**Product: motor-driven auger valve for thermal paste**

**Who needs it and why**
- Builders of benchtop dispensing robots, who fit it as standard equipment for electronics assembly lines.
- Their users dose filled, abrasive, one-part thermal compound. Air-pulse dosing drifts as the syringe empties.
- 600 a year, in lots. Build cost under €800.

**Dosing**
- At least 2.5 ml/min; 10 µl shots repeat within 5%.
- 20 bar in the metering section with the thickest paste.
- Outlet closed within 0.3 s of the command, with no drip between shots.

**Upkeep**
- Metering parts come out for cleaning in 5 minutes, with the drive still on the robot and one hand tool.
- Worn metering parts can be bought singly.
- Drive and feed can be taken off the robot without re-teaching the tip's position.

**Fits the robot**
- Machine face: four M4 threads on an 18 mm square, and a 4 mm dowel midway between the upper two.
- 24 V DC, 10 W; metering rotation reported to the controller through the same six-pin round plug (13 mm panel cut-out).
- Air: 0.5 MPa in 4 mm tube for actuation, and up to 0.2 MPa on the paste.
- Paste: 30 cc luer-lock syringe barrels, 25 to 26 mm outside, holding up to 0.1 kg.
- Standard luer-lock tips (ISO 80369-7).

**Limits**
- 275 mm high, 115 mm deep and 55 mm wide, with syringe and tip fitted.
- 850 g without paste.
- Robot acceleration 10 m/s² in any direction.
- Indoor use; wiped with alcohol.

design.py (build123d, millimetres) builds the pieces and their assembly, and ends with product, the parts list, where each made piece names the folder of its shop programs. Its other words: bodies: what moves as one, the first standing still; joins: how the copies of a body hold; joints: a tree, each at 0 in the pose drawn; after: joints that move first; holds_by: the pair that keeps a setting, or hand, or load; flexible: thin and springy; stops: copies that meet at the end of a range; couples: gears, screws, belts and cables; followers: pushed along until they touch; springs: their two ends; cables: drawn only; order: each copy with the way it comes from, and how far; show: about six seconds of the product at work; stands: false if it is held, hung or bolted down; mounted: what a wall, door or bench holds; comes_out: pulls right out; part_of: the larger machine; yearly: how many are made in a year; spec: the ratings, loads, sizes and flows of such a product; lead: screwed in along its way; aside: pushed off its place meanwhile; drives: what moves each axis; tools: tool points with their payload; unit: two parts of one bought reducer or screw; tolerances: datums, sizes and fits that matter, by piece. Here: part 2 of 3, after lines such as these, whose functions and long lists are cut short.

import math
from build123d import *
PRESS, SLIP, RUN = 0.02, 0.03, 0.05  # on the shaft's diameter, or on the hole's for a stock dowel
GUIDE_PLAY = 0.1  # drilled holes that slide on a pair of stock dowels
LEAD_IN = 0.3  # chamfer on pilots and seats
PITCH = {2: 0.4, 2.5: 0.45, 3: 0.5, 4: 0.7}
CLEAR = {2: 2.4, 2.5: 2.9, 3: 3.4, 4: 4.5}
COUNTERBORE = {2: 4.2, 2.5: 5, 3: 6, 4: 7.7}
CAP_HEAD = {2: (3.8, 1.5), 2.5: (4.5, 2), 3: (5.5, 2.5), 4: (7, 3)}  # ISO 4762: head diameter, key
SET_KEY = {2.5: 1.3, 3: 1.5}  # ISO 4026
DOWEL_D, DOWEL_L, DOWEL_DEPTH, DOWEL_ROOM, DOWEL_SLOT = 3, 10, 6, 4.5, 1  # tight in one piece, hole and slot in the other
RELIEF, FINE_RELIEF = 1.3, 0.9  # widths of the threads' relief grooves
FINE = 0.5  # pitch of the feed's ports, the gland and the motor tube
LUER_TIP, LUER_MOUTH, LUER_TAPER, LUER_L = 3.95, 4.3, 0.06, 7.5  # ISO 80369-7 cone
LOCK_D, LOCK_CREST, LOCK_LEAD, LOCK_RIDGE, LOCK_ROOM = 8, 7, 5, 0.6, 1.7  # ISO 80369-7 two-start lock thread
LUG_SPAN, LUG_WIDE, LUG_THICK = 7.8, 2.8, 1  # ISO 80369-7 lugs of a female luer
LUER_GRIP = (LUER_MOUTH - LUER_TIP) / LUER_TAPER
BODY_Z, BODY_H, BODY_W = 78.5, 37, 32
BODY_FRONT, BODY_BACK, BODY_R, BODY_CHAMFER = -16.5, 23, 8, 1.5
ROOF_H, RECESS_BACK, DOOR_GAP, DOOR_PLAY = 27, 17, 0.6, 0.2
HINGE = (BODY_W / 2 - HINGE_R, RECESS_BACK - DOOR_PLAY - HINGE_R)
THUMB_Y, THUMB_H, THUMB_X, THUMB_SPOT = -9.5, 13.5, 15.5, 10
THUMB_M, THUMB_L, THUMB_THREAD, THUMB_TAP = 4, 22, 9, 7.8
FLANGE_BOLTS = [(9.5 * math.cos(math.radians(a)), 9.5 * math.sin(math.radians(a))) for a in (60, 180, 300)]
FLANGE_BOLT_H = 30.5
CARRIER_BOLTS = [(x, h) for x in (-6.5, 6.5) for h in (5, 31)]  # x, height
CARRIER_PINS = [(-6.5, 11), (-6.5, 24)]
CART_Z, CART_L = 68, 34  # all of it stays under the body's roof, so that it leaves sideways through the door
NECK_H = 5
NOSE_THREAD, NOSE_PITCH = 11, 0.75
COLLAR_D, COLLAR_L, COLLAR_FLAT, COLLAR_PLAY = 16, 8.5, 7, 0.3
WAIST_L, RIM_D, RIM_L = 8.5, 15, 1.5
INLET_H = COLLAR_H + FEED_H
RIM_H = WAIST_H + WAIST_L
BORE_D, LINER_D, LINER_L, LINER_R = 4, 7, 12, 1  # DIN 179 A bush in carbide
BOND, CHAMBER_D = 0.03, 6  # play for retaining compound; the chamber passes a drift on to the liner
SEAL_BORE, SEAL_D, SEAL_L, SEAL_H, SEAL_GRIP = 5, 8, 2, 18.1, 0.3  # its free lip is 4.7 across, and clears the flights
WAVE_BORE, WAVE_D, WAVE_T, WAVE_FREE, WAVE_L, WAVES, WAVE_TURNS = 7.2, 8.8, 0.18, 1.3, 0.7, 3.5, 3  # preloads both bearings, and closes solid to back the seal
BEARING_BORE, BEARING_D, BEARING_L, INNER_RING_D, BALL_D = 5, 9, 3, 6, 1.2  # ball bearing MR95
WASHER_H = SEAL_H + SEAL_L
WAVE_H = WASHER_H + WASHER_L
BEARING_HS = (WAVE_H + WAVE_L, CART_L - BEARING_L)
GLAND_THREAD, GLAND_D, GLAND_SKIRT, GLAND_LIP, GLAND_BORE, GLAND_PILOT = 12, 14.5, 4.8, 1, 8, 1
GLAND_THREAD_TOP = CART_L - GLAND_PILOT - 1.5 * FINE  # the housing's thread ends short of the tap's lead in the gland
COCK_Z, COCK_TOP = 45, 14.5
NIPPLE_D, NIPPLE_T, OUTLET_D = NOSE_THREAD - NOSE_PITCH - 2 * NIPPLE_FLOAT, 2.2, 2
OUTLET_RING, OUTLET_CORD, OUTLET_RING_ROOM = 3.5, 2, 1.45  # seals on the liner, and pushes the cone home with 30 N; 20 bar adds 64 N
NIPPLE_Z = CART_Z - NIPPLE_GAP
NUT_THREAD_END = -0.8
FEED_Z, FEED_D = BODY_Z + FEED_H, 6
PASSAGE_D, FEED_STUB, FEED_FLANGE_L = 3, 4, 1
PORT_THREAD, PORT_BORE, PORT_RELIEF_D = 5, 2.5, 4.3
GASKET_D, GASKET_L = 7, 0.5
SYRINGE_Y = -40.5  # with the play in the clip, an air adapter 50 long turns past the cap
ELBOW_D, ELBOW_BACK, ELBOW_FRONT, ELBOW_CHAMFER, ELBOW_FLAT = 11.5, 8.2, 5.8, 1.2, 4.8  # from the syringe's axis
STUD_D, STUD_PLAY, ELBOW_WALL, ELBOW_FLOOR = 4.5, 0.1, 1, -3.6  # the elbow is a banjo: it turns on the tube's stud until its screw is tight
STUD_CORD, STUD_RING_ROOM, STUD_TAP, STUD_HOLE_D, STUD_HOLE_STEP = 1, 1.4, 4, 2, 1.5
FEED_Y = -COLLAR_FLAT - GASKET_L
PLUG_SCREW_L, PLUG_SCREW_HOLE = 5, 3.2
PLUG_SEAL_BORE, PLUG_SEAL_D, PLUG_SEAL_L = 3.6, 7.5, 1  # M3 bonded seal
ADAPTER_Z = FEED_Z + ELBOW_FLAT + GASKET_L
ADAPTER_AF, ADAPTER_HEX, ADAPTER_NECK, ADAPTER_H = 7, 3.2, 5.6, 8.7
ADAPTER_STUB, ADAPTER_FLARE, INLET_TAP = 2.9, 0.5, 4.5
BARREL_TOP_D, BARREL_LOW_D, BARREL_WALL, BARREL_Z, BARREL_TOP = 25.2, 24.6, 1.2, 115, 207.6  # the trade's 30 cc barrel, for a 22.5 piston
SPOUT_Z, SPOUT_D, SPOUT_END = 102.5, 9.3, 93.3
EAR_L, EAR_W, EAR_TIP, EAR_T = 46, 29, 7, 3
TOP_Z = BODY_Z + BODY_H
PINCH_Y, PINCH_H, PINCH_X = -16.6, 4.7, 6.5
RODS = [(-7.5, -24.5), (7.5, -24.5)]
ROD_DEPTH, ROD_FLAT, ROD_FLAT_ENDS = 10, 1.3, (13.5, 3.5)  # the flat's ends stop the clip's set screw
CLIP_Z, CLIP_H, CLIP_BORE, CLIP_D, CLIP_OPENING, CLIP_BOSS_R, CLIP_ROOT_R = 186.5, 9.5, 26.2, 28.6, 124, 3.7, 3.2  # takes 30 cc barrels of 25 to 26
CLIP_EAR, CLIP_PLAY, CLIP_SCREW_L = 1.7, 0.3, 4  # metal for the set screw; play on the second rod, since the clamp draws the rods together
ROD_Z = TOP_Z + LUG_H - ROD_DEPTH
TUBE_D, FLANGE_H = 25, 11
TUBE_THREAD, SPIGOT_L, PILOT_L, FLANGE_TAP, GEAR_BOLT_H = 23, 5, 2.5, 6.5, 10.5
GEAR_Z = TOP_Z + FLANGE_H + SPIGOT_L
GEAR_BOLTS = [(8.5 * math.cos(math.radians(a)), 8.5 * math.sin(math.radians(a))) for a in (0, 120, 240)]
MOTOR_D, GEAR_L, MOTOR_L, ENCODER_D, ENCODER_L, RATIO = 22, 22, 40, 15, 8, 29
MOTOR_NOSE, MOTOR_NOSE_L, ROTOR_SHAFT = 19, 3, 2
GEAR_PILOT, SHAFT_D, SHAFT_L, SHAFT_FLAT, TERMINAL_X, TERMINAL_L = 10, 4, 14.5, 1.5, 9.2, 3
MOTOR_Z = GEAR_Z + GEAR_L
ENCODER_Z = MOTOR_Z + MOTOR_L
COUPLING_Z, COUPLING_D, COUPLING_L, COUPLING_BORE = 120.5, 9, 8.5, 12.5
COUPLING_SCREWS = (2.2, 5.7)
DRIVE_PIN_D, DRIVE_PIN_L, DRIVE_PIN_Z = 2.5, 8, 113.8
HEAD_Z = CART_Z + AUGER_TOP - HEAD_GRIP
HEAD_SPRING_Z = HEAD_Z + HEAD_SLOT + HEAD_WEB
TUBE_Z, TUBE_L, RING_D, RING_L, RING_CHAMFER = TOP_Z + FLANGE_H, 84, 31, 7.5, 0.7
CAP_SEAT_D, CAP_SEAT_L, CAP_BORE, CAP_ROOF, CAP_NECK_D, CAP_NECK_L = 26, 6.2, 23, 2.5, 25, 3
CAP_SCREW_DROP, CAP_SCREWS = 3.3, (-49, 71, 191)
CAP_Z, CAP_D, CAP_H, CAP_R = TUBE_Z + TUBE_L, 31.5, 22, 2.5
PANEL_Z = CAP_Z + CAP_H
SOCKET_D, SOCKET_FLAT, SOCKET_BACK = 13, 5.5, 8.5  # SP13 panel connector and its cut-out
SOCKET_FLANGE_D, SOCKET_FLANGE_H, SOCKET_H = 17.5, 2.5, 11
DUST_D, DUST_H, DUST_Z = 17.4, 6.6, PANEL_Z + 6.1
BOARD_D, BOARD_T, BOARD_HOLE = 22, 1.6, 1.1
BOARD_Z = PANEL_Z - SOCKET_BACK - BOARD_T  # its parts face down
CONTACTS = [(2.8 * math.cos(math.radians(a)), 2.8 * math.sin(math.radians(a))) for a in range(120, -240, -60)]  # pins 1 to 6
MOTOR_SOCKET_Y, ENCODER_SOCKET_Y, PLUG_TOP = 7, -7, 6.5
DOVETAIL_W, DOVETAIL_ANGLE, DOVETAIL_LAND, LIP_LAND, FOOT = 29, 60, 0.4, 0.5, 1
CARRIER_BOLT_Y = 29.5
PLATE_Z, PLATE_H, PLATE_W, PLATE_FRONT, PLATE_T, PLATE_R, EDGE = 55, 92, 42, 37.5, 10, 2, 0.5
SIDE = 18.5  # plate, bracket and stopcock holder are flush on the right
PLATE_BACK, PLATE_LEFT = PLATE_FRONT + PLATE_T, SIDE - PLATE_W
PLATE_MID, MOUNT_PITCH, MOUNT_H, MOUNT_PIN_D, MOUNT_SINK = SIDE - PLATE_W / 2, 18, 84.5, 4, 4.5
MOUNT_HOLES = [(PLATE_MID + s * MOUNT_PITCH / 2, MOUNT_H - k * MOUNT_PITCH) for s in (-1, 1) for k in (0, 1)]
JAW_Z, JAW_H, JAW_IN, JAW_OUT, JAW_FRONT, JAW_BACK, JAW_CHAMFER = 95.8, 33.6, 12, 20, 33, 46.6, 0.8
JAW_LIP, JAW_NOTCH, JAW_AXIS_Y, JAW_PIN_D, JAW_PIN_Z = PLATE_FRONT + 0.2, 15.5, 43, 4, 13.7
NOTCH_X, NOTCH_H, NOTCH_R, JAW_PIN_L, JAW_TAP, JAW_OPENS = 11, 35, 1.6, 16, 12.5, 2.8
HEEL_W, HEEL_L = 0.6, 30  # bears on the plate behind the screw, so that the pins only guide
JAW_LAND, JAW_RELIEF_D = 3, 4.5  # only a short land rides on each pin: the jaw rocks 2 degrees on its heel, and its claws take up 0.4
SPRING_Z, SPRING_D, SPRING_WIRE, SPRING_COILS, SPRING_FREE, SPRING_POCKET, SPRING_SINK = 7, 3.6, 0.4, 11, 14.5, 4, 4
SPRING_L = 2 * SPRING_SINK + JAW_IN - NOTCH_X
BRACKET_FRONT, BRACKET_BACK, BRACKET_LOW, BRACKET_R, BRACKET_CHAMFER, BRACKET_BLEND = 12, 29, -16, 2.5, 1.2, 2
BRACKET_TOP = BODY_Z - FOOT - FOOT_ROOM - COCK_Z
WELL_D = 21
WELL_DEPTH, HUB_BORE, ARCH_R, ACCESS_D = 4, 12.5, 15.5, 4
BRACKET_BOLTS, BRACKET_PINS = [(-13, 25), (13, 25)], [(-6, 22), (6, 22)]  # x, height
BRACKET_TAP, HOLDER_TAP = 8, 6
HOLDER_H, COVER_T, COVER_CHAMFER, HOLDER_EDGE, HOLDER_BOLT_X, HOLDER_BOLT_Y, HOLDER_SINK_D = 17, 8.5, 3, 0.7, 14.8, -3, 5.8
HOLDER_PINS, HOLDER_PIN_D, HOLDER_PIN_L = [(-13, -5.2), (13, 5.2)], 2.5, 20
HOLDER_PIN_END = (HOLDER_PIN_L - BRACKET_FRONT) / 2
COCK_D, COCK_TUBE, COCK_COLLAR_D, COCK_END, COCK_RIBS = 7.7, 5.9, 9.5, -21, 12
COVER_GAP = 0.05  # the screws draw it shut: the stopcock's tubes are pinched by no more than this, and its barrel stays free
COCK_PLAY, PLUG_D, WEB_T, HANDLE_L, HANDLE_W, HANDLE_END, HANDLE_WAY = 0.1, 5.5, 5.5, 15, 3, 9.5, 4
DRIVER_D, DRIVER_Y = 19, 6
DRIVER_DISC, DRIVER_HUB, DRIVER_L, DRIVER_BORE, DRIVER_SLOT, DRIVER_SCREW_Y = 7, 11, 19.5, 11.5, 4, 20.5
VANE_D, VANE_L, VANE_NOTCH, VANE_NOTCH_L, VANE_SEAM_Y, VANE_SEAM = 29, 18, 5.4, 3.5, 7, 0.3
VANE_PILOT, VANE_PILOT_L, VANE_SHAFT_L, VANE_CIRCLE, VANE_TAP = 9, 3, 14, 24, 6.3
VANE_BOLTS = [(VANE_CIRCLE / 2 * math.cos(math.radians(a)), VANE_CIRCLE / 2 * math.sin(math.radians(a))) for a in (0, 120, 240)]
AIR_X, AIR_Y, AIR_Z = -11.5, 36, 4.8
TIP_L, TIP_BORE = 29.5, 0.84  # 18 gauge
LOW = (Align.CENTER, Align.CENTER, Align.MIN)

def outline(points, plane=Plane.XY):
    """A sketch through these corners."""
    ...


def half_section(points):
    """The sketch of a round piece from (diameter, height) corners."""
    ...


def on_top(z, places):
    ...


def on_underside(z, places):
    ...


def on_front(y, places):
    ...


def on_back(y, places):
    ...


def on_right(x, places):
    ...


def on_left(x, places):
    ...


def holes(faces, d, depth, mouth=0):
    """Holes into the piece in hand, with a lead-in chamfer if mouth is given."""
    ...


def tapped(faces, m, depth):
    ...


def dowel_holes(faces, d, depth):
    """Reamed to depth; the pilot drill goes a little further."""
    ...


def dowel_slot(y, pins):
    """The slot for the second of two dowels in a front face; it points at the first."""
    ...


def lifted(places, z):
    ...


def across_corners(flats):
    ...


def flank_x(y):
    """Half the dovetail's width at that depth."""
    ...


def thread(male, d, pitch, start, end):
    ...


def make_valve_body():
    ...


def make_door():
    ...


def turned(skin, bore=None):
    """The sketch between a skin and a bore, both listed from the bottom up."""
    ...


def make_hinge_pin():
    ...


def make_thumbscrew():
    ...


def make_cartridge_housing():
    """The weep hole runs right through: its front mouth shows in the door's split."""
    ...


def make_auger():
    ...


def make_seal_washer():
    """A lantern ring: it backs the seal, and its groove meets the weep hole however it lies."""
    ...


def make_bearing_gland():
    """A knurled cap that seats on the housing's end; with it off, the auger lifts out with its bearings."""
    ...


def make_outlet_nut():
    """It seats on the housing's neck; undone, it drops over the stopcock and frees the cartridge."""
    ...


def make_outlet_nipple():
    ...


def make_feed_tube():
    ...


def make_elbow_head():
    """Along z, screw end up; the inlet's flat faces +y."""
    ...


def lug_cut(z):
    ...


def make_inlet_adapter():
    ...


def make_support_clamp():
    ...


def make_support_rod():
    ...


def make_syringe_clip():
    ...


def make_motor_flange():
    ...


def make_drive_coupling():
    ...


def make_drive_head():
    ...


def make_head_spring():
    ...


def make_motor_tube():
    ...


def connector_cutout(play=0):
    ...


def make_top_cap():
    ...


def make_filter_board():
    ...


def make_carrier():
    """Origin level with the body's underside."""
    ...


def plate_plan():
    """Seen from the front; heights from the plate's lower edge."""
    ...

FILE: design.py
def make_mounting_plate():
    plan, mid, drop = Plane.XZ.offset(-PLATE_FRONT) * plate_plan(), JAW_Z - PLATE_Z, COCK_Z - PLATE_Z
    lip = outline([(PLATE_LEFT, PLATE_FRONT), (PLATE_LEFT, JAW_FRONT), (-flank_x(JAW_FRONT + LIP_LAND), JAW_FRONT), (-flank_x(JAW_FRONT + LIP_LAND), JAW_FRONT + LIP_LAND), (-DOVETAIL_W / 2, PLATE_FRONT)],
                  Plane.XY.offset(mid - JAW_H / 2))
    slot = dowel_slot(PLATE_FRONT, lifted(BRACKET_PINS, drop))
    with BuildPart() as plate:
        extrude(plan, -PLATE_T)
        chamfer(plate.edges().group_by(Axis.Y)[-1], EDGE)
        extrude(lip, JAW_H, dir=(0, 0, 1))
        holes(on_front(PLATE_FRONT, MOUNT_HOLES), CLEAR[4], PLATE_T)  # machine face: four M4 on an 18 square
        holes(on_front(PLATE_FRONT, MOUNT_HOLES), COUNTERBORE[4], MOUNT_SINK)
        holes(on_front(PLATE_FRONT, [(PLATE_MID, MOUNT_H)]), MOUNT_PIN_D, PLATE_T)
        holes(on_back(PLATE_BACK, lifted(BRACKET_BOLTS, drop)), CLEAR[4], PLATE_T)
        holes(on_back(PLATE_BACK, lifted(BRACKET_BOLTS, drop)), COUNTERBORE[4], MOUNT_SINK)
        dowel_holes(on_front(PLATE_FRONT, lifted(BRACKET_PINS[:1], drop)), DOWEL_D + PRESS, DOWEL_ROOM)
        extrude(slot, -DOWEL_ROOM, mode=Mode.SUBTRACT)
        dowel_holes(on_right(NOTCH_X, [(JAW_AXIS_Y, mid + s * JAW_PIN_Z) for s in (-1, 1)]), JAW_PIN_D - PRESS, JAW_PIN_L - JAW_OUT + NOTCH_X)
        holes(on_right(NOTCH_X, [(JAW_AXIS_Y, mid + s * SPRING_Z) for s in (-1, 1)]), SPRING_POCKET, SPRING_SINK)
        tapped(on_right(NOTCH_X, [(JAW_AXIS_Y, mid)]), 4, JAW_TAP)
    return plate.part


def jaw_plan():
    nose = flank_x(JAW_FRONT + LIP_LAND)
    return [(nose, JAW_FRONT), (JAW_OUT, JAW_FRONT, JAW_CHAMFER), (JAW_OUT, JAW_BACK), (JAW_IN, JAW_BACK), (JAW_IN, JAW_LIP), (flank_x(JAW_LIP), JAW_LIP), (nose, JAW_FRONT + LIP_LAND)]


def make_clamp_jaw():
    """Origin level with its screw."""
    plan = outline(jaw_plan())
    with BuildPart() as jaw:
        extrude(plan, JAW_H / 2, both=True)
        with Locations((JAW_IN, JAW_BACK, 0)):
            Box(JAW_IN - NOTCH_X, HEEL_W, HEEL_L, align=(Align.MAX, Align.MAX, Align.CENTER))
        with Locations((0, JAW_LIP, 0)):
            Box(3 * JAW_OUT, JAW_OUT, JAW_NOTCH, align=(Align.CENTER, Align.MAX, Align.CENTER), mode=Mode.SUBTRACT)
        holes(on_left(JAW_IN, [(JAW_AXIS_Y, s * JAW_PIN_Z) for s in (-1, 1)]), JAW_PIN_D + GUIDE_PLAY, JAW_OUT)
        holes(on_left(JAW_IN, [(JAW_AXIS_Y, s * JAW_PIN_Z) for s in (-1, 1)]), JAW_RELIEF_D, JAW_OUT - JAW_IN - JAW_LAND, LEAD_IN)
        holes(on_left(JAW_IN, [(JAW_AXIS_Y, s * SPRING_Z) for s in (-1, 1)]), SPRING_POCKET, SPRING_SINK)
        holes(on_left(JAW_IN, [(JAW_AXIS_Y, 0)]), CLEAR[4], JAW_OUT)
    return jaw.part


def make_jaw_spring():
    with BuildPart() as spring:
        Cylinder(SPRING_D / 2, SPRING_L, align=LOW)
        Cylinder(SPRING_D / 2 - SPRING_WIRE, SPRING_L, align=LOW, mode=Mode.SUBTRACT)
    return spring.part


# ================================================================ shut-off
def bracket_plan():
    with BuildSketch() as plan:
        with Locations((0, (BRACKET_LOW + BRACKET_TOP) / 2)):
            Rectangle(2 * SIDE, BRACKET_TOP - BRACKET_LOW)
        fillet(plan.vertices().group_by(Axis.Y)[0], BRACKET_R)
        chamfer(plan.vertices().group_by(Axis.Y)[-1], BRACKET_CHAMFER)
    return plan.sketch


def bracket_relief():
    """Room for the actuator behind the bracket."""
    with BuildSketch() as relief:
        with Locations((0, PLATE_Z + PLATE_R - COCK_Z)):
            Rectangle(3 * SIDE, 3 * SIDE, align=(Align.CENTER, Align.MAX))
        Circle(ARCH_R)
    return relief.sketch


def bracket_blends():
    """What the two blends along the lower end take off, seen from the side."""
    with BuildSketch() as cut:
        with Locations((BRACKET_FRONT, BRACKET_LOW)):
            Rectangle(BRACKET_BACK - BRACKET_FRONT, BRACKET_BLEND, align=Align.MIN)
            RectangleRounded(BRACKET_BACK - BRACKET_FRONT, SIDE, BRACKET_BLEND, align=Align.MIN, mode=Mode.SUBTRACT)
    return Plane.YZ * cut.sketch


def make_lower_bracket():
    plan, relief = Plane.XZ.offset(-BRACKET_FRONT) * bracket_plan(), Plane.XZ.offset(-BRACKET_BACK) * bracket_relief()
    blends = bracket_blends()
    with BuildPart() as bracket:
        extrude(plan, BRACKET_FRONT - PLATE_FRONT)
        chamfer(bracket.edges().group_by(Axis.Y)[0], EDGE)
        extrude(relief, -PLATE_T, mode=Mode.SUBTRACT)
        extrude(blends, 2 * SIDE, both=True, mode=Mode.SUBTRACT)
        holes(on_front(BRACKET_FRONT, [(0, 0)]), WELL_D, WELL_DEPTH)
        holes(on_front(BRACKET_FRONT, [(0, 0)]), HUB_BORE, BRACKET_BACK - BRACKET_FRONT - VANE_PILOT_L)
        holes(on_back(BRACKET_BACK, [(0, 0)]), VANE_PILOT, VANE_PILOT_L, LEAD_IN)
        holes(on_underside(BRACKET_LOW, [(0, DRIVER_SCREW_Y)]), ACCESS_D, -BRACKET_LOW)
        tapped(on_back(BRACKET_BACK, VANE_BOLTS), 2.5, VANE_TAP)
        tapped(on_back(PLATE_FRONT, BRACKET_BOLTS), 4, BRACKET_TAP)
        dowel_holes(on_back(PLATE_FRONT, BRACKET_PINS), DOWEL_D - PRESS, DOWEL_DEPTH)
        tapped(on_front(BRACKET_FRONT, [(s * HOLDER_BOLT_X, 0) for s in (-1, 1)]), 3, HOLDER_TAP)
        dowel_holes(on_front(BRACKET_FRONT, HOLDER_PINS), HOLDER_PIN_D - PRESS, HOLDER_PIN_END)
    return bracket.part


def holder_plan():
    return [(s * SIDE, t * HOLDER_H / 2, HOLDER_EDGE) for s, t in ((-1, -1), (1, -1), (1, 1), (-1, 1))]


def make_stopcock_seat():
    plan = outline(holder_plan(), Plane.XZ)
    with BuildPart() as seat:
        extrude(plan, BRACKET_FRONT, dir=(0, 1, 0))
        Cylinder(COCK_TUBE / 2, HOLDER_H, mode=Mode.SUBTRACT)
        holes(on_back(BRACKET_FRONT, [(0, 0)]), WELL_D, BRACKET_FRONT - WEB_T)
        holes(on_front(0, [(0, 0)]), COCK_D, WEB_T)
        with BuildSketch(Plane.XZ):
            SlotCenterToCenter(HANDLE_L - HANDLE_W, HANDLE_WAY)
        extrude(amount=-WEB_T, mode=Mode.SUBTRACT)
        holes(on_front(0, [(s * HOLDER_BOLT_X, 0) for s in (-1, 1)]), CLEAR[3], BRACKET_FRONT)
        holes(on_front(0, HOLDER_PINS), HOLDER_PIN_D + GUIDE_PLAY, BRACKET_FRONT, LEAD_IN)
    return seat.part


def make_stopcock_cover():
    plan, bolts = outline(holder_plan(), Plane.XZ.offset(COVER_GAP)), [(s * HOLDER_BOLT_X, 0) for s in (-1, 1)]
    top = outline([(-SIDE, 0), (-SIDE, -COVER_T, COVER_CHAMFER), (SIDE, -COVER_T, COVER_CHAMFER), (SIDE, 0)])
    end = outline([(0, -HOLDER_H / 2), (0, HOLDER_H / 2), (-COVER_T, HOLDER_H / 2, HOLDER_EDGE), (-COVER_T, -HOLDER_H / 2, HOLDER_EDGE)], Plane.YZ)
    with BuildPart() as cover:
        extrude(plan, COVER_T - COVER_GAP, dir=(0, -1, 0))
        extrude(top, HOLDER_H, both=True, mode=Mode.INTERSECT)
        extrude(end, 2 * SIDE, both=True, mode=Mode.INTERSECT)
        Cylinder(COCK_TUBE / 2, HOLDER_H, mode=Mode.SUBTRACT)
        holes(on_back(0, [(0, 0)]), COCK_D, COVER_T)
        holes(on_back(0, bolts), CLEAR[3], COVER_T)
        holes(on_front(-COVER_T, bolts), HOLDER_SINK_D, COVER_T + HOLDER_BOLT_Y)
        holes(on_back(-COVER_GAP, HOLDER_PINS), HOLDER_PIN_D + GUIDE_PLAY, HOLDER_PIN_END + 0.5, LEAD_IN)
    return cover.part


def driver_skin():
    return [(DRIVER_D, 0, LEAD_IN), (DRIVER_D, DRIVER_DISC, LEAD_IN), (DRIVER_HUB, DRIVER_DISC), (DRIVER_HUB, DRIVER_L, LEAD_IN)]


def make_plug_driver():
    """Along z, slotted face down; the set screw enters from +y."""
    sketch = turned(driver_skin())
    with BuildPart() as driver:
        revolve(sketch, Axis.Z)
        Box(2 * DRIVER_D, HANDLE_W + 2 * COCK_PLAY, DRIVER_SLOT, align=LOW, mode=Mode.SUBTRACT)
        dowel_holes(on_top(DRIVER_L, [(0, 0)]), SHAFT_D, DRIVER_BORE)
        holes(on_back(DRIVER_HUB / 2, [(0, DRIVER_SCREW_Y - DRIVER_Y)]), 3, DRIVER_HUB / 2)
    return driver.part


# ================================================================ standard parts
def key_socket(z, flats, depth):
    return Plane.XY.offset(z) * Face(Wire.make_polygon([Vector(across_corners(flats) / 2, 0).rotate(Axis.Z, a) for a in range(0, 360, 60)])), -depth


def make_cap_screw(m, length):
    (head, key) = CAP_HEAD[m]
    sketch, socket = turned([(m, -length, 0.12 * m), (m, 0), (head, 0), (head, m, 0.09 * m)]), key_socket(m, key, 0.55 * m)
    with BuildPart() as screw:
        revolve(sketch, Axis.Z)
        extrude(*socket, mode=Mode.SUBTRACT)
    return screw.part


def make_set_screw(m, length):
    sketch, socket = turned([(m, -length, 0.12 * m), (m, 0)]), key_socket(0, SET_KEY[m], 1.2)
    with BuildPart() as screw:
        revolve(sketch, Axis.Z)
        extrude(*socket, mode=Mode.SUBTRACT)
    return screw.part


def make_plug_screw():
    """ISO 7380 M3."""
    socket = key_socket(1.65, 2, 1)
    with BuildPart() as screw:
        with BuildSketch(Plane.XZ):
            with BuildLine():
                Polyline((1.2, 1.65), (0, 1.65), (0, -PLUG_SCREW_L), (1.15, -PLUG_SCREW_L), (1.5, 0.35 - PLUG_SCREW_L), (1.5, 0), (2.85, 0), (2.85, 0.25))
                RadiusArc((2.85, 0.25), (1.2, 1.65), -3.2)
            make_face()
        revolve(axis=Axis.Z)
        extrude(*socket, mode=Mode.SUBTRACT)
    return screw.part


def make_dowel(d, length):
    sketch = turned([(d, 0, 0.1 * d), (d, length, 0.1 * d)])
    with BuildPart() as dowel:
        revolve(sketch, Axis.Z)
    return dowel.part


def make_ring(bore, outside, length):
    with BuildPart() as ring:
        Cylinder(outside / 2, length, align=LOW)
        Cylinder(bore / 2, length, align=LOW, mode=Mode.SUBTRACT)
    return ring.part


def ball_row(play=0):
    """The balls and their cage as one ring"""
    with BuildSketch(Plane.XZ) as row:
        with Locations(((BEARING_BORE + BEARING_D) / 4, BEARING_L / 2)):
            Circle(BALL_D / 2 + play)
    return row.sketch


def make_bearing_inner():
    sketch, balls = turned([(INNER_RING_D, 0), (INNER_RING_D, BEARING_L)], [(BEARING_BORE, 0), (BEARING_BORE, BEARING_L)]), ball_row()
    with BuildPart() as ring:
        revolve(sketch, Axis.Z)
        revolve(balls, Axis.Z)
    return ring.part


def make_bearing_outer():
    sketch, race = turned([(BEARING_D, 0, 0.15), (BEARING_D, BEARING_L, 0.15)], [(INNER_RING_D + 0.3, 0), (INNER_RING_D + 0.3, BEARING_L)]), ball_row(0.01)
    with BuildPart() as ring:
        revolve(sketch, Axis.Z)
        revolve(race, Axis.Z, mode=Mode.SUBTRACT)
    return ring.part


def make_liner():
    """Its rounded mouth faces the inlet."""
    sketch = turned([(LINER_D, 0, 0.2), (LINER_D, LINER_L, 0.2)], [(BORE_D, 0), (BORE_D, LINER_L)])
    with BuildPart() as liner:
        revolve(sketch, Axis.Z)
        fillet(liner.edges().filter_by(GeomType.CIRCLE).group_by(Axis.Z)[-1].sort_by(SortBy.RADIUS)[0], LINER_R)
    return liner.part


def make_wave_washer():
    """Turns of waved strip that stand crest on crest; drawn free, about its middle plane."""
    steps, halves, layer = 4, round(2 * WAVES), WAVE_T + 0.02
    rise = (WAVE_FREE - WAVE_T - (WAVE_TURNS - 1) * layer) / WAVE_TURNS
    crests = [min(k // halves, WAVE_TURNS - 1) * (rise + layer) + k % 2 * rise - (WAVE_FREE - WAVE_T) / 2 for k in range(WAVE_TURNS * halves + 1)]
    strip = outline([(WAVE_BORE / 2, -WAVE_T / 2), (WAVE_D / 2, -WAVE_T / 2), (WAVE_D / 2, WAVE_T / 2), (WAVE_BORE / 2, WAVE_T / 2)], Plane.XZ)
    with BuildPart() as washer:
        for k, (start, end) in enumerate(zip(crests, crests[1:])):
            loft([Pos(0, 0, start + (end - start) * math.sin(math.pi / 2 * j / steps) ** 2) * Rot(0, 0, 360 / halves * (k + j / steps)) * strip for j in range(steps + 1)])
    return washer.part


def make_o_ring(bore, cord):
    with BuildPart() as ring:
        Torus((bore + cord) / 2, cord / 2)
    return ring.part


def make_cup_seal():
    """Lips down, toward the paste; drawn free, so that they press on shaft and bore."""
    lip, rim, heel = SEAL_BORE - SEAL_GRIP, SEAL_D + SEAL_GRIP, SEAL_BORE + 0.1
    sketch = half_section([(lip, 0), (lip + 1, 0), (heel + 1, 1.2), (SEAL_D - 1, 1.2), (rim - 1, 0), (rim, 0), (rim, 0.6), (SEAL_D, 1.2), (SEAL_D, SEAL_L), (heel, SEAL_L), (heel, 1.2), (lip, 0.6)])
    with BuildPart() as seal:
        revolve(sketch, Axis.Z)
    return seal.part


# ================================================================ bought units
def make_gearhead_housing():
    sketch = turned([(GEAR_PILOT - PRESS, -1.5, 0.2), (GEAR_PILOT - PRESS, 0), (MOTOR_D, 0, LEAD_IN), (MOTOR_D, GEAR_L)], [(SHAFT_D + 0.04, -1.5), (SHAFT_D + 0.04, 6), (18, 6), (18, GEAR_L - 3.5), (MOTOR_NOSE, GEAR_L - 3.5), (MOTOR_NOSE, GEAR_L)])
    with BuildPart() as housing:
        revolve(sketch, Axis.Z)
        holes(on_underside(0, GEAR_BOLTS), 2, 4)
    return housing.part


def make_planet_carrier():
    """Both planet stages and the output shaft with its flat."""
    sketch = turned([(SHAFT_D - PRESS, -SHAFT_L, LEAD_IN), (SHAFT_D - PRESS, 6.05), (17, 6.05), (17, GEAR_L - 3.5)], [(0, -SHAFT_L), (0, GEAR_L - 8), (5, GEAR_L - 8), (5, GEAR_L - 3.5)])
    with BuildPart() as carrier:
        revolve(sketch, Axis.Z)
        with Locations((SHAFT_FLAT, 0, -SHAFT_L)):
            Box(SHAFT_D, SHAFT_D, SHAFT_L - 4, align=(Align.MIN, Align.CENTER, Align.MIN), mode=Mode.SUBTRACT)
    return carrier.part


def make_sun_pinion():
    return make_ring(ROTOR_SHAFT - PRESS, 4.5, 4)


def make_motor_stator():
    bush = ROTOR_SHAFT + 0.04
    sketch = turned([(MOTOR_NOSE, -MOTOR_NOSE_L, 0.3), (MOTOR_NOSE, 0), (MOTOR_D, 0), (MOTOR_D, MOTOR_L, 0.5), (6, MOTOR_L), (6, MOTOR_L + 2, 0.2)],
                    [(bush, -MOTOR_NOSE_L), (bush, 3), (14, 3), (14, MOTOR_L - 4), (bush, MOTOR_L - 4), (bush, MOTOR_L + 2)])
    with BuildPart() as stator:
        revolve(sketch, Axis.Z)
        with Locations(*[(s * TERMINAL_X, 0, MOTOR_L) for s in (-1, 1)]):
            Box(0.5, 2, TERMINAL_L, align=LOW)
    return stator.part


def make_motor_rotor():
    sketch = turned([(ROTOR_SHAFT, -MOTOR_NOSE_L - 4.5, 0.2), (ROTOR_SHAFT, 3.05), (13.2, 3.05), (13.2, MOTOR_L - 4.05), (ROTOR_SHAFT, MOTOR_L - 4.05), (ROTOR_SHAFT, MOTOR_L + 5.5, 0.2)])
    with BuildPart() as rotor:
        revolve(sketch, Axis.Z)
    return rotor.part


def make_encoder():
    sketch = turned([(ENCODER_D, 0), (ENCODER_D, ENCODER_L, 0.5)], [(6 - PRESS, 0), (6 - PRESS, 2), (12.5, 2), (12.5, ENCODER_L - 2), (0, ENCODER_L - 2), (0, ENCODER_L)])
    with BuildPart() as encoder:
        revolve(sketch, Axis.Z)
    return encoder.part


def make_connector():
    sketch = turned([(SOCKET_FLANGE_D, 0), (SOCKET_FLANGE_D, SOCKET_FLANGE_H, LEAD_IN), (14, SOCKET_FLANGE_H), (14, DUST_Z - PANEL_Z - 0.3), (SOCKET_D, DUST_Z - PANEL_Z - 0.3), (SOCKET_D, SOCKET_H)],
                    [(0, 0), (0, 3), (10, 3), (10, SOCKET_H)])
    neck = connector_cutout(0.1)
    with BuildPart() as connector:
        revolve(sketch, Axis.Z)
        extrude(neck, -SOCKET_BACK)
        with Locations(*[(x, y, -SOCKET_BACK - BOARD_T - 1) for x, y in CONTACTS]):
            Cylinder(0.45, SOCKET_BACK + BOARD_T + 9, align=LOW)
    return connector.part


def make_connector_nut():
    with BuildPart() as nut:
        with BuildSketch():
            RegularPolygon(8, 6, major_radius=False)
            Circle((SOCKET_D - 0.1) / 2, mode=Mode.SUBTRACT)
        extrude(amount=-3)
    return nut.part


def make_dust_cap():
    sketch = turned([(DUST_D - 1.6, 0), (DUST_D - 1.6, DUST_H, 0.6), (3, DUST_H), (3, DUST_H + 0.6), (4.5, DUST_H + 0.6), (4.5, DUST_H + 1.8, 0.5)],
                    [(SOCKET_D, 0), (SOCKET_D, PANEL_Z + SOCKET_H - DUST_Z), (0, PANEL_Z + SOCKET_H - DUST_Z), (0, DUST_H + 1.8)])
    rib = outline([(SOCKET_D / 2 + 0.5, 0.8), (DUST_D / 2, 0.8, 0.4), (DUST_D / 2, DUST_H - 0.2, 1), (SOCKET_D / 2 + 0.5, DUST_H - 0.2)], Plane.XZ)
    with BuildPart() as grip:
        extrude(rib, 1.5, both=True)
    with BuildPart() as cap:
        revolve(sketch, Axis.Z)
        with PolarLocations(0, 8):
            add(grip.part)
    return cap.part


def make_board_socket(pins):
    """Keyed top-entry socket, 1.25 pitch."""
    with BuildPart() as socket:
        Box(1.25 * pins + 3.25, 4.2, 4.2, align=LOW)
        with Locations((0, 0, 1.2)):
            Box(1.25 * pins + 1.75, 2.8, 3, align=LOW, mode=Mode.SUBTRACT)
            Box(1, 1.8, 3, align=(Align.CENTER, Align.MIN, Align.MIN), mode=Mode.SUBTRACT)
    return socket.part


def make_lead_plug(pins):
    with BuildPart() as plug:
        with Locations((0, 0, 1.2)):
            Box(1.25 * pins + 1.75 + 2 * PRESS, 2.8 + 2 * PRESS, PLUG_TOP - 1.2, align=LOW)
            Box(0.9, 1.75, PLUG_TOP - 1.2, align=(Align.CENTER, Align.MIN, Align.MIN))
    return plug.part


def lock_ridge(mouth):
    """0.7 of a turn of a luer lock's ridge, which passes just under the lugs of a female luer with its mouth at that height."""
    under = mouth - LUG_THICK - LOCK_LEAD * math.asin(LUG_WIDE / LOCK_CREST) / (2 * math.pi) - 0.02
    start = under - LOCK_RIDGE - LOCK_LEAD / 4
    section = outline([(LOCK_CREST / 2, start), (LOCK_D / 2 + 0.2, start), (LOCK_D / 2 + 0.2, start + LOCK_RIDGE), (LOCK_CREST / 2, start + LOCK_RIDGE)], Plane.XZ)
    with BuildPart() as ridge:
        with BuildLine():
            Helix(LOCK_LEAD, 0.7 * LOCK_LEAD, LOCK_CREST / 2, center=(0, 0, start))
        sweep(section, is_frenet=True)
    return Rot(0, 0, -90) * ridge.part


def make_syringe():
    """Origin at the mouth of the luer that it sits in."""
    seat = ADAPTER_Z + ADAPTER_H
    low, top, spout, end = BARREL_Z - seat, BARREL_TOP - seat, SPOUT_Z - seat, SPOUT_END - seat
    r, wall, ridge = BARREL_LOW_D / 2, BARREL_WALL, lock_ridge(0)
    with BuildPart() as syringe:
        with BuildSketch(Plane.XZ):
            with BuildLine():
                Polyline((SPOUT_D / 2 + 0.3, spout), (SPOUT_D / 2, end), (LOCK_D / 2, end), (LOCK_D / 2, LOCK_ROOM), ((LUER_MOUTH + LOCK_ROOM * LUER_TAPER) / 2, LOCK_ROOM), (LUER_TIP / 2, -LUER_GRIP),
                         (1.1, -LUER_GRIP), (1.3, spout - 1), (SPOUT_D / 2 - 0.3, spout + 0.9))
                TangentArc((r - wall, low), (SPOUT_D / 2 - 0.3, spout + 0.9), tangent=(0, -1))
                Polyline((r - wall, low), (BARREL_TOP_D / 2 - wall, top + EAR_T), (BARREL_TOP_D / 2, top + EAR_T), (r, low))
                TangentArc((r, low), (SPOUT_D / 2 + 0.3, spout), tangent=(0, -1))
            make_face()
        revolve(axis=Axis.Z)
        with BuildSketch(Plane.XY.offset(top)) as ears:
            Polygon(*[(s * x, s * y) for s in (1, -1) for x, y in ((EAR_L / 2, -EAR_TIP / 2), (EAR_L / 2, EAR_TIP / 2), (EAR_W / 4, EAR_W / 2), (-EAR_W / 4, EAR_W / 2))], align=None)
            fillet(ears.vertices(), 3)
            Circle(BARREL_TOP_D / 2 - wall / 2, mode=Mode.SUBTRACT)
        extrude(amount=EAR_T)
        with PolarLocations(0, 2):
            add(ridge)
    return syringe.part


def make_stopcock_body():
    tube, tip, root = COCK_TUBE, TIP_L - LUER_GRIP - COCK_Z, TIP_L + LOCK_ROOM - COCK_Z
    under, ridge, lugs = -HOLDER_H / 2 - COCK_PLAY, lock_ridge(TIP_L - COCK_Z), lug_cut(COCK_TOP)
    sketch = turned([(LUER_TIP, tip), (LUER_MOUTH + LOCK_ROOM * LUER_TAPER, root), (LOCK_D, root), (LOCK_D, COCK_END), (COCK_COLLAR_D - 0.4, COCK_END), (COCK_COLLAR_D, under), (tube, under),
                     (tube, COCK_TOP - LUG_THICK), (LUG_SPAN, COCK_TOP - LUG_THICK), (LUG_SPAN, COCK_TOP)],
                    [(OUTLET_D, tip), (OUTLET_D, COCK_TOP - LUER_L), (LUER_MOUTH - LUER_TAPER * LUER_L, COCK_TOP - LUER_L), (LUER_MOUTH, COCK_TOP)])
    with BuildPart() as body:
        revolve(sketch, Axis.Z)
        extrude(lugs, -LUG_THICK, mode=Mode.SUBTRACT)
        with BuildSketch(Plane.XY.offset(under)):  # grip ribs on the lock collar
            with PolarLocations(COCK_COLLAR_D / 2 - 0.15, COCK_RIBS):
                Circle(0.35)
        extrude(amount=COCK_END - under + 1)
        with BuildSketch(Plane.XZ.offset(COVER_T - 2.5)):
            Circle((COCK_D - COCK_PLAY) / 2)
        extrude(amount=2.5 - COVER_T - WEB_T)
        holes(on_front(-COVER_T, [(0, 0)]), PLUG_D, 2 * COVER_T)
        Cylinder(OUTLET_D / 2, COCK_D + 1, mode=Mode.SUBTRACT)
        with PolarLocations(0, 2):
            add(ridge)
    return body.part


def make_stopcock_plug():
    """Shut: its hole and its handle lie across the flow."""
    with BuildPart() as plug:
        with BuildSketch(Plane.XZ.offset(COVER_T - 2)):
            Circle((PLUG_D - PRESS) / 2)
        extrude(amount=2 - COVER_T - WEB_T - 0.3)
        with BuildSketch(Plane.XZ.offset(-WEB_T - 0.3)):
            SlotOverall(HANDLE_L, HANDLE_W)
        extrude(amount=WEB_T + 0.3 - HANDLE_END)
        holes(on_right(PLUG_D, [(0, 0)]), OUTLET_D, 2 * PLUG_D)
    return plug.part


def make_tip():
    hub, lugs = TIP_L - LUER_L, lug_cut(TIP_L)
    sketch = turned([(TIP_BORE + 0.4, 0), (5.5, hub + 1), (5.8, TIP_L - LUG_THICK), (LUG_SPAN, TIP_L - LUG_THICK), (LUG_SPAN, TIP_L)], [(TIP_BORE, 0), (LUER_MOUTH - LUER_TAPER * LUER_L, hub), (LUER_MOUTH, TIP_L)])
    with BuildPart() as tip:
        revolve(sketch, Axis.Z)
        extrude(lugs, -LUG_THICK - 0.2, mode=Mode.SUBTRACT)
    return tip.part


def make_actuator_case():
    """Origin in its mounting face."""
    with BuildPart() as case:
        with BuildSketch(Plane.XZ):
            Circle(VANE_D / 2)
        extrude(amount=-VANE_L)
        chamfer(case.edges().group_by(Axis.Y)[-1], EDGE)
        with BuildSketch(Plane.XZ.offset(-VANE_SEAM_Y)):  # where the case's halves meet
            Circle(VANE_D)
            Circle(VANE_D / 2 - VANE_SEAM, mode=Mode.SUBTRACT)
        extrude(amount=VANE_SEAM / 2, both=True, mode=Mode.SUBTRACT)
        with BuildSketch(Plane.XZ):
            Circle((VANE_PILOT - SLIP) / 2)
        extrude(amount=VANE_PILOT_L)
        with BuildSketch(Plane.XZ.offset(-VANE_L)):
            with PolarLocations(VANE_CIRCLE / 2 + 2, 6):
                SlotCenterToCenter(4, VANE_NOTCH)
        extrude(amount=VANE_NOTCH_L, mode=Mode.SUBTRACT)
        holes(on_front(0, VANE_BOLTS), CLEAR[2.5], VANE_L)
        holes(on_front(-VANE_PILOT_L, [(0, 0)]), SHAFT_D + 0.02, VANE_L)
        holes(on_front(4, [(0, 0)]), 14, 8)
        ports = on_left(-VANE_D / 2, [(AIR_Y - BRACKET_BACK, s * AIR_Z) for s in (-1, 1)])
        holes(ports, 9, VANE_D / 2 + AIR_X)
        holes(ports, 5, VANE_D / 2 + AIR_X + 4.3)
        holes(ports, 1.5, VANE_D / 2 - 4)
    return case.part


def make_actuator_shaft():
    with BuildPart() as shaft:
        with BuildSketch(Plane.XZ.offset(VANE_SHAFT_L)):
            Circle((SHAFT_D - PRESS) / 2)
        extrude(amount=VANE_PILOT_L + 0.2 - VANE_SHAFT_L - VANE_L)
        with Locations((0, -VANE_SHAFT_L, -SHAFT_FLAT)):
            Box(SHAFT_D, 9, SHAFT_D, align=(Align.CENTER, Align.MIN, Align.MAX), mode=Mode.SUBTRACT)
        with Locations((0, 8, 0)):
            Box(6.8, 7.9, 2, rotation=(0, 45, 0), align=(Align.MIN, Align.CENTER, Align.CENTER))
    return shaft.part


def make_air_fitting():
    sketch = turned([(5, -4, 0.4), (5, 0), (6.8, 0), (6.8, 10, 0.3), (5.6, 10), (5.6, 11), (7.5, 11), (7.5, 12.2)], [(2, -4), (2, 2), (4, 2), (4, 12.2)])
    with BuildPart() as fitting:
        revolve(sketch, Axis.Z)
        with BuildSketch():
            RegularPolygon(3.5, 6, major_radius=False)
            Circle(2.5, mode=Mode.SUBTRACT)
        extrude(amount=4)
    return fitting.part


# ================================================================ assembly
def at(z):
    return Pos(0, 0, z)


def seated(faces):
    return [face.location for face in faces]


if __name__ == "__main__":
    inner_ring, outer_ring = make_bearing_inner(), make_bearing_outer()
    dowel, rod, spring = make_dowel(DOWEL_D, DOWEL_L), make_support_rod(), make_jaw_spring()
    m2x8, m25x12, m25x20, m3x12, m3x20 = make_cap_screw(2, 8), make_cap_screw(2.5, 12), make_cap_screw(2.5, 20), make_cap_screw(3, 12), make_cap_screw(3, 20)
    m4x12, set25x3 = make_cap_screw(4, 12), make_set_screw(2.5, 3)
    jaw_pin, holder_pin, fitting = make_dowel(JAW_PIN_D, JAW_PIN_L), make_dowel(HOLDER_PIN_D, HOLDER_PIN_L), make_air_fitting()
    port_seal, air_ports = make_ring(PORT_THREAD + 0.05, GASKET_D, GASKET_L), seated(on_left(AIR_X, [(AIR_Y, COCK_Z + s * AIR_Z) for s in (-1, 1)]))
    forward, backward = Rot(90, 0, 0), Rot(-90, 0, 0)
    board = Pos(0, 0, BOARD_Z + BOARD_T) * Rot(0, 180, 0)
    elbow = Pos(0, SYRINGE_Y, FEED_Z) * forward
    assembly = Compound(children=[
        at(PLATE_Z) * make_mounting_plate(),  # Mounting plate-1
        at(JAW_Z) * make_clamp_jaw(),  # Clamp jaw-1

        *[place * jaw_pin for place in seated(on_left(JAW_OUT, [(JAW_AXIS_Y, JAW_Z + s * JAW_PIN_Z) for s in (-1, 1)]))],  # Jaw pin
        *[place * spring for place in seated(on_right(NOTCH_X - SPRING_SINK, [(JAW_AXIS_Y, JAW_Z + s * SPRING_Z) for s in (-1, 1)]))],  # Jaw spring
        Pos(JAW_OUT, JAW_AXIS_Y, JAW_Z) * Rot(0, 90, 0) * make_cap_screw(4, 20),  # Jaw screw-1
        at(COCK_Z) * make_lower_bracket(),  # Lower bracket-1
        *[place * m4x12 for place in seated(on_back(PLATE_BACK - MOUNT_SINK, lifted(BRACKET_BOLTS, COCK_Z)))],  # Bracket screw
        *[place * dowel for place in seated(on_back(PLATE_FRONT - DOWEL_DEPTH, lifted(BRACKET_PINS, COCK_Z)))],  # Bracket dowel
        Pos(0, BRACKET_BACK, COCK_Z) * make_actuator_case(),  # Actuator case-1
        Pos(0, BRACKET_BACK, COCK_Z) * make_actuator_shaft(),  # Actuator shaft-1
        *[place * m25x20 for place in seated(on_back(BRACKET_BACK + VANE_L - VANE_NOTCH_L, lifted(VANE_BOLTS, COCK_Z)))],  # Actuator screw
        *[place * port_seal for place in air_ports],  # Port seal
        *[place * at(GASKET_L) * fitting for place in air_ports],  # Air fitting
        Pos(0, DRIVER_Y, COCK_Z) * backward * make_plug_driver(),  # Plug driver-1
        Pos(0, DRIVER_SCREW_Y, COCK_Z - SHAFT_FLAT - 4) * Rot(180, 0, 0) * make_set_screw(3, 4),  # Driver set screw, thread lock-1
        at(COCK_Z) * make_stopcock_seat(),  # Stopcock seat-1
        at(COCK_Z) * make_stopcock_cover(),  # Stopcock cover-1
        *[place * holder_pin for place in seated(on_back(-HOLDER_PIN_END, lifted(HOLDER_PINS, COCK_Z)))],  # Holder dowel
        *[place * m3x20 for place in seated(on_front(HOLDER_BOLT_Y, [(s * HOLDER_BOLT_X, COCK_Z) for s in (-1, 1)]))],  # Cover screw
        at(COCK_Z) * make_stopcock_body(),  # Stopcock body-1
        at(COCK_Z) * make_stopcock_plug(),  # Stopcock plug-1
        at(0) * make_tip(),  # Tapered tip-1
        at(BODY_Z) * make_carrier(),  # Carrier-1
        *[place * m3x12 for place in seated(on_back(CARRIER_BOLT_Y, lifted(CARRIER_BOLTS, BODY_Z)))],  # Carrier screw
        *[place * dowel for place in seated(on_back(BODY_BACK - DOWEL_DEPTH, lifted(CARRIER_PINS, BODY_Z)))],  # Carrier dowel
        at(BODY_Z) * make_valve_body(),  # Valve body-1
        at(BODY_Z) * make_door(),  # Door-1
        Pos(*HINGE, BODY_Z) * make_hinge_pin(),  # Hinge pin-1
        Pos(THUMB_X, THUMB_Y, BODY_Z + THUMB_H) * Rot(0, 90, 0) * make_thumbscrew(),  # Thumbscrew-1
        at(CART_Z) * make_cartridge_housing(),  # Cartridge housing-1
        at(CART_Z) * make_liner(),  # Liner-1
        at(CART_Z) * make_auger(),  # Auger-1
        at(CART_Z + SEAL_H) * make_cup_seal(),  # Cup seal-1
        at(CART_Z + WASHER_H) * make_seal_washer(),  # Seal washer-1
        at(CART_Z + WAVE_H + WAVE_L / 2) * make_wave_washer(),  # Wave washer-1
        *[at(CART_Z + h) * inner_ring for h in BEARING_HS],  # Bearing inner ring
        *[at(CART_Z + h) * outer_ring for h in BEARING_HS],  # Bearing outer ring
        at(CART_Z + CART_L) * make_bearing_gland(),  # Bearing gland-1
        at(CART_Z) * make_outlet_nut(),  # Outlet nut-1
        at(NIPPLE_Z) * make_outlet_nipple(),  # Outlet nipple-1
        at((CART_Z + NIPPLE_Z - OUTLET_RING_ROOM) / 2) * make_o_ring(OUTLET_RING, OUTLET_CORD),  # Outlet O-ring-1
        Pos(0, FEED_Y, FEED_Z) * forward * make_feed_tube(),  # Feed tube-1
        elbow * at(ELBOW_FLOOR - STUD_RING_ROOM / 2) * make_o_ring(STUD_D, STUD_CORD),  # Elbow O-ring-1
        elbow * make_elbow_head(),  # Elbow head-1
        elbow * at(ELBOW_FRONT) * make_ring(PLUG_SEAL_BORE, PLUG_SEAL_D, PLUG_SEAL_L),  # Plug seal-1
        elbow * at(ELBOW_FRONT + PLUG_SEAL_L) * make_plug_screw(),  # Elbow plug screw-1
        Pos(0, SYRINGE_Y, ADAPTER_Z - GASKET_L) * port_seal,  # Port seal-3
        Pos(0, -COLLAR_FLAT, FEED_Z) * forward * port_seal,  # Port seal-4
        Pos(0, SYRINGE_Y, ADAPTER_Z) * make_inlet_adapter(),  # Inlet adapter-1
        Pos(0, SYRINGE_Y, ADAPTER_Z + ADAPTER_H) * make_syringe(),  # Syringe-1
        at(TOP_Z) * make_support_clamp(),  # Support clamp-1
        Pos(PINCH_X, PINCH_Y, TOP_Z + PINCH_H) * Rot(0, 90, 0) * m3x12,  # Pinch screw-1
        *[Pos(x, y, ROD_Z) * Rot(0, 0, 90) * rod for x, y in RODS],  # Support rod
        at(CLIP_Z) * make_syringe_clip(),  # Syringe clip-1
        Pos(RODS[0][0] - ROD_FLAT - CLIP_SCREW_L, RODS[0][1], CLIP_Z + CLIP_H / 2) * Rot(0, -90, 0) * make_set_screw(2.5, CLIP_SCREW_L),  # Clip set screw-1
        at(TOP_Z) * make_motor_flange(),  # Motor flange-1
        *[place * m25x12 for place in seated(on_underside(BODY_Z + FLANGE_BOLT_H, FLANGE_BOLTS))],  # Flange screw, thread lock
        *[place * m2x8 for place in seated(on_underside(TOP_Z + GEAR_BOLT_H, GEAR_BOLTS))],  # Gearhead screw, thread lock
        at(COUPLING_Z) * make_drive_coupling(),  # Drive coupling-1
        Pos(0, DRIVE_PIN_L / 2, DRIVE_PIN_Z) * forward * make_dowel(DRIVE_PIN_D, DRIVE_PIN_L),  # Drive pin-1
        at(HEAD_Z) * make_drive_head(),  # Drive head-1
        at(HEAD_SPRING_Z) * make_head_spring(),  # Head spring-1
        *[place * set25x3 for place in seated(on_right(SHAFT_FLAT + 3, [(0, COUPLING_Z + h) for h in COUPLING_SCREWS]))],  # Coupling set screw, thread lock
        at(GEAR_Z) * make_gearhead_housing(),  # Gearhead housing-1
        at(GEAR_Z) * make_planet_carrier(),  # Planet carrier-1
        at(MOTOR_Z) * make_motor_stator(),  # Motor stator-1
        at(MOTOR_Z) * make_motor_rotor(),  # Motor rotor-1
        at(MOTOR_Z - MOTOR_NOSE_L - 4.5) * make_sun_pinion(),  # Sun pinion-1
        at(ENCODER_Z) * make_encoder(),  # Encoder-1
        at(ENCODER_Z + 3) * make_ring(ROTOR_SHAFT + SLIP, 11, 2),  # Encoder disc-1
        at(TUBE_Z) * make_motor_tube(),  # Motor tube-1
        at(CAP_Z) * make_top_cap(),  # Top cap-1
        *[Rot(0, 0, a) * Pos(CAP_NECK_D / 2 + 3, 0, CAP_Z - CAP_SCREW_DROP) * Rot(0, 90, 0) * set25x3 for a in CAP_SCREWS],  # Cap set screw, thread lock
        at(PANEL_Z) * make_connector(),  # Connector-1
        at(PANEL_Z - CAP_ROOF) * make_connector_nut(),  # Connector nut-1
        at(DUST_Z) * make_dust_cap(),  # Dust cap-1
        board * make_filter_board(),  # Filter board-1
        board * Pos(0, MOTOR_SOCKET_Y, BOARD_T) * make_board_socket(2),  # Motor socket-1
        board * Pos(0, MOTOR_SOCKET_Y, BOARD_T) * make_lead_plug(2),  # Motor plug-1
        board * Pos(0, ENCODER_SOCKET_Y, BOARD_T) * Rot(0, 0, 180) * make_board_socket(4),  # Encoder socket-1
        board * Pos(0, ENCODER_SOCKET_Y, BOARD_T) * Rot(0, 0, 180) * make_lead_plug(4),  # Encoder plug-1
    ])

# ================================================================ product
MOTOR = "brushed DC motor 22 mm, 24 V 10 W, 12000 rpm"
GEARHEAD = "planetary gearbox 22 mm, two stages, 29:1"
ENCODER = "magnetic encoder, 2 channels, 512 lines, 5 V"
ACTUATOR = "pneumatic rotary vane actuator, size 10, 90 degrees, 0.12 N m at 0.5 MPa"
BEARING = "ball bearing MR95-2RS, 5 x 9 x 3, stainless"
STOPCOCK = "two-way luer stopcock, 35 bar"
CONNECTOR = "SP13 panel connector, 6 pins, 5 A, with nut"
BLACK, BLUE, STEEL = "#1d1c22 anodised aluminium", "#2a5fe0 anodised aluminium", "stainless steel"
ALU, S303, S316, S420 = "aluminium 6061-T6", "stainless steel 303", "stainless steel 316", "stainless steel 420"
UP, DOWN, FRONT, BACK, RIGHT, LEFT = [0, 0, 1], [0, 0, -1], [0, -1, 0], [0, 1, 0], [1, 0, 0], [-1, 0, 0]


def made(name, material, finish, *threads):
    return {name: {"folder": name.lower().replace(" ", "_"), "material": material, "finish": finish, **({"threads": list(threads)} if threads else {})}}


def unit(name, material, finish, grams, *threads):
    return {"bought": name, "material": material, "finish": finish, "grams": grams, **({"threads": list(threads)} if threads else {})}


def standard(name):
    return {"bought": name, "finish": STEEL}


def copies(name, count):
    return [f"{name}-{k + 1}" for k in range(count)]


def put(names, way=None, travel=30):
    return {"put": [names] if isinstance(names, str) else names, **({"from": way, "travel": travel} if way else {})}


def axial(male, d, pitch, start, end):
    return thread(male, d, pitch, (0, 0, start), (0, 0, end))


def coil(radius, start, end, low, high):
    """Points of a lead's service loop inside the cap, which lets the cap be lifted and the plugs be reached."""
    steps = round(abs(end - start) / 45)
    angles = [math.radians(start + (end - start) * k / steps) for k in range(steps + 1)]
    return [["frame", [radius * math.cos(a), radius * math.sin(a), low + (high - low) * k / steps]] for k, a in enumerate(angles)]


THUMB_OUT = 42 / PITCH[THUMB_M] * 360  # drawn right out of the door's way
PLUG_Z, TERMINAL_Z = BOARD_Z - PLUG_TOP, ENCODER_Z + TERMINAL_L

product = {
    "name": "Auger dispensing valve",
    "yearly": 600,
    "pieces": {
        **made("Mounting plate", ALU, BLACK), **made("Clamp jaw", ALU, BLACK), **made("Carrier", ALU, BLACK), **made("Lower bracket", ALU, BLACK),
        **made("Stopcock seat", ALU, BLACK), **made("Stopcock cover", ALU, BLACK), **made("Syringe clip", ALU, BLACK), **made("Door", ALU, BLACK),
        **made("Valve body", ALU, BLACK, thread(False, THUMB_M, PITCH[THUMB_M], (-DOOR_GAP / 2, THUMB_Y, THUMB_H), (-DOOR_GAP / 2 - THUMB_TAP, THUMB_Y, THUMB_H))),
        **made("Support clamp", ALU, BLUE), **made("Top cap", ALU, BLUE),
        **made("Motor tube", ALU, BLACK, axial(False, TUBE_THREAD, FINE, 0, SPIGOT_L + 1)),
        **made("Motor flange", ALU, "aluminium", axial(True, TUBE_THREAD, FINE, FLANGE_H + SPIGOT_L, FLANGE_H + RELIEF)),
        **made("Thumbscrew", S303, STEEL, axial(True, THUMB_M, PITCH[THUMB_M], THUMB_THREAD - THUMB_L, -THUMB_L)),
        **made("Cartridge housing", S316, STEEL, axial(True, NOSE_THREAD, NOSE_PITCH, 0, NECK_H - RELIEF), axial(True, GLAND_THREAD, FINE, GLAND_THREAD_TOP, RIM_H + RIM_L + FINE_RELIEF),
               thread(False, PORT_THREAD, FINE, (0, -COLLAR_FLAT, INLET_H), (0, -CHAMBER_D / 2, INLET_H))),
        **made("Bearing gland", S303, STEEL, axial(False, GLAND_THREAD, FINE, -GLAND_SKIRT, -GLAND_PILOT)),
        **made("Outlet nut", S303, STEEL, axial(False, NOSE_THREAD, NOSE_PITCH, NECK_H, NUT_THREAD_END)), **made("Outlet nipple", S316, STEEL),
        **made("Feed tube", S303, STEEL, axial(True, PORT_THREAD, FINE, -FINE_RELIEF, -FEED_STUB)),
        **made("Elbow head", S316, STEEL, thread(False, PORT_THREAD, FINE, (0, ELBOW_FLAT, 0), (0, ELBOW_FLAT - INLET_TAP, 0))),
        **made("Inlet adapter", S303, STEEL, axial(True, PORT_THREAD, FINE, -FINE_RELIEF, -ADAPTER_STUB)),
        **made("Hinge pin", S420, STEEL), **made("Seal washer", S303, STEEL), **made("Drive head", S303, STEEL), **made("Drive coupling", S303, STEEL),
        **made("Support rod", S303, STEEL), **made("Plug driver", S303, STEEL), **made("Auger", S420, STEEL),
        **made("Jaw spring", "stainless steel 304", STEEL), **made("Head spring", "stainless steel 304", STEEL), **made("Filter board", "FR4", "green"),
        "Jaw pin": standard("ISO2338 4x16"), "Bracket dowel": standard("ISO2338 3x10"), "Carrier dowel": standard("ISO2338 3x10"), "Holder dowel": standard("ISO2338 2.5x20"),
        "Jaw screw": standard("ISO4762 M4x20"), "Bracket screw": standard("ISO4762 M4x12"), "Cover screw": standard("ISO4762 M3x20"), "Carrier screw": standard("ISO4762 M3x12"),
        "Pinch screw": standard("ISO4762 M3x12"), "Actuator screw": standard("ISO4762 M2.5x20"), "Flange screw, thread lock": standard("ISO4762 M2.5x12"), "Gearhead screw, thread lock": standard("ISO4762 M2x8"),
        "Drive pin": standard("ISO2338 2.5x8"), "Elbow plug screw": standard("ISO7380 M3x5"), "Driver set screw, thread lock": standard("ISO4026 M3x4"), "Coupling set screw, thread lock": standard("ISO4026 M2.5x3"),
        "Cap set screw, thread lock": standard("ISO4026 M2.5x3"), "Clip set screw": standard("ISO4026 M2.5x4"),
        "Bearing inner ring": unit(BEARING, S420, STEEL, 0.2), "Bearing outer ring": unit(BEARING, S420, STEEL, 0.4),
        "Wave washer": {**unit("crest-to-crest wave spring washer 7.2 x 8.8 x 0.18, 3 turns, 17 N at 0.7", "stainless spring steel 301", STEEL, 0.09), "flexible": True},
        "Liner": unit("bush DIN 179 A 4 x 7 x 12, tungsten carbide", "tungsten carbide", "steel", 4.5),
        "Outlet O-ring": {"bought": "ORING 3.5x2", "material": "rubber FKM"}, "Elbow O-ring": {"bought": "ORING 4.5x1", "material": "rubber FKM"},
        "Cup seal": {**unit("spring-energised PTFE cup seal 5 x 8 x 2", "PTFE", "white plastic", 0.15), "flexible": True},
        # both washers are drawn as fitted, with their rubber squeezed flat
        "Port seal": unit("gasket for M5 fittings, stainless with FKM faces", "stainless steel 304", STEEL, 0.1),
        "Plug seal": unit("bonded sealing washer M3, stainless with FKM lip", "stainless steel 304", STEEL, 0.3),
        "Gearhead housing": unit(GEARHEAD, "steel C45", "steel", 26, axial(False, MOTOR_NOSE, FINE, GEAR_L, GEAR_L - 3.5), *[thread(False, 2, PITCH[2], (x, y, 0), (x, y, 4)) for x, y in GEAR_BOLTS]),
        "Planet carrier": unit(GEARHEAD, "steel C45", "steel", 16), "Sun pinion": unit(GEARHEAD, "steel C45", "steel", 0.4),
        "Motor stator": unit(MOTOR, "steel DC01", "zinc steel", 52, axial(True, MOTOR_NOSE, FINE, 0, -MOTOR_NOSE_L)), "Motor rotor": unit(MOTOR, "steel C45", "copper", 20),
        "Encoder": unit(ENCODER, "PBT-GF30", "black plastic", 3), "Encoder disc": unit(ENCODER, "steel C45", "steel", 1),
        "Actuator case": unit(ACTUATOR, "aluminium A380", "#b4b2ba paint", 24,
                              *[thread(False, 5, 0.8, (AIR_X, AIR_Y - BRACKET_BACK, s * AIR_Z), (AIR_X + 4.3, AIR_Y - BRACKET_BACK, s * AIR_Z)) for s in (-1, 1)]),
        "Actuator shaft": unit(ACTUATOR, "stainless steel 304", STEEL, 4),
        "Air fitting": unit("push-in fitting, M5 for 4 mm tube", "brass C360", "nickel", 3, axial(True, 5, 0.8, 0, -4)),
        "Stopcock body": unit(STOPCOCK, "PC", "clear", 1.6),
        "Stopcock plug": unit(STOPCOCK, "HDPE", "#2346b8 plastic", 0.4),
        "Tapered tip": unit("tapered luer lock dispensing tip, 18 gauge", "HDPE", "#35d0bc plastic", 0.3),
        "Syringe": unit("30 cc luer lock syringe barrel, 25.2 outside, for a 22.5 piston", "PP", "clear", 10),
        "Connector": unit(CONNECTOR, "PA6-GF30", "black plastic", 5, axial(True, SOCKET_D - 0.1, 1, 0, -SOCKET_BACK), axial(True, SOCKET_D, 1, DUST_Z - PANEL_Z, SOCKET_H)),
        "Connector nut": unit("panel nut M13 x 1 for SP13", "PA6-GF30", "black plastic", 0.5, axial(False, SOCKET_D - 0.1, 1, 0, -3)),
        "Dust cap": unit("SP13 dust cap with tether", "PA6", "#4a68e0 plastic", 1, axial(False, SOCKET_D, 1, 0, PANEL_Z + SOCKET_H - DUST_Z)),
        "Motor socket": unit("JST GH socket, 2 pins, 1 A", "PA6-GF30", "white plastic", 0.1), "Motor plug": unit("JST GH plug, 2 pins, 1 A", "PA6", "white plastic", 0.1),
        "Encoder socket": unit("JST GH socket, 4 pins, 1 A", "PA6-GF30", "white plastic", 0.2), "Encoder plug": unit("JST GH plug, 4 pins, 1 A", "PA6", "white plastic", 0.1),
    },
    "bodies": {
        "frame": ["Mounting plate-1"],
        "auger": ["Auger-1", *copies("Bearing inner ring", 2), "Drive coupling-1", "Drive pin-1", "Head spring-1", *copies("Coupling set screw, thread lock", 2), "Planet carrier-1"],
        "drive head": ["Drive head-1"],
        "rotor": ["Motor rotor-1", "Sun pinion-1", "Encoder disc-1"],
        "plug": ["Stopcock plug-1", "Plug driver-1", "Driver set screw, thread lock-1", "Actuator shaft-1"],
        "door": ["Door-1"],
        "thumbscrew": ["Thumbscrew-1"],
        "clip": ["Syringe clip-1", "Clip set screw-1"],
        "jaw": ["Clamp jaw-1"],
        "jaw screw": ["Jaw screw-1"],
    },
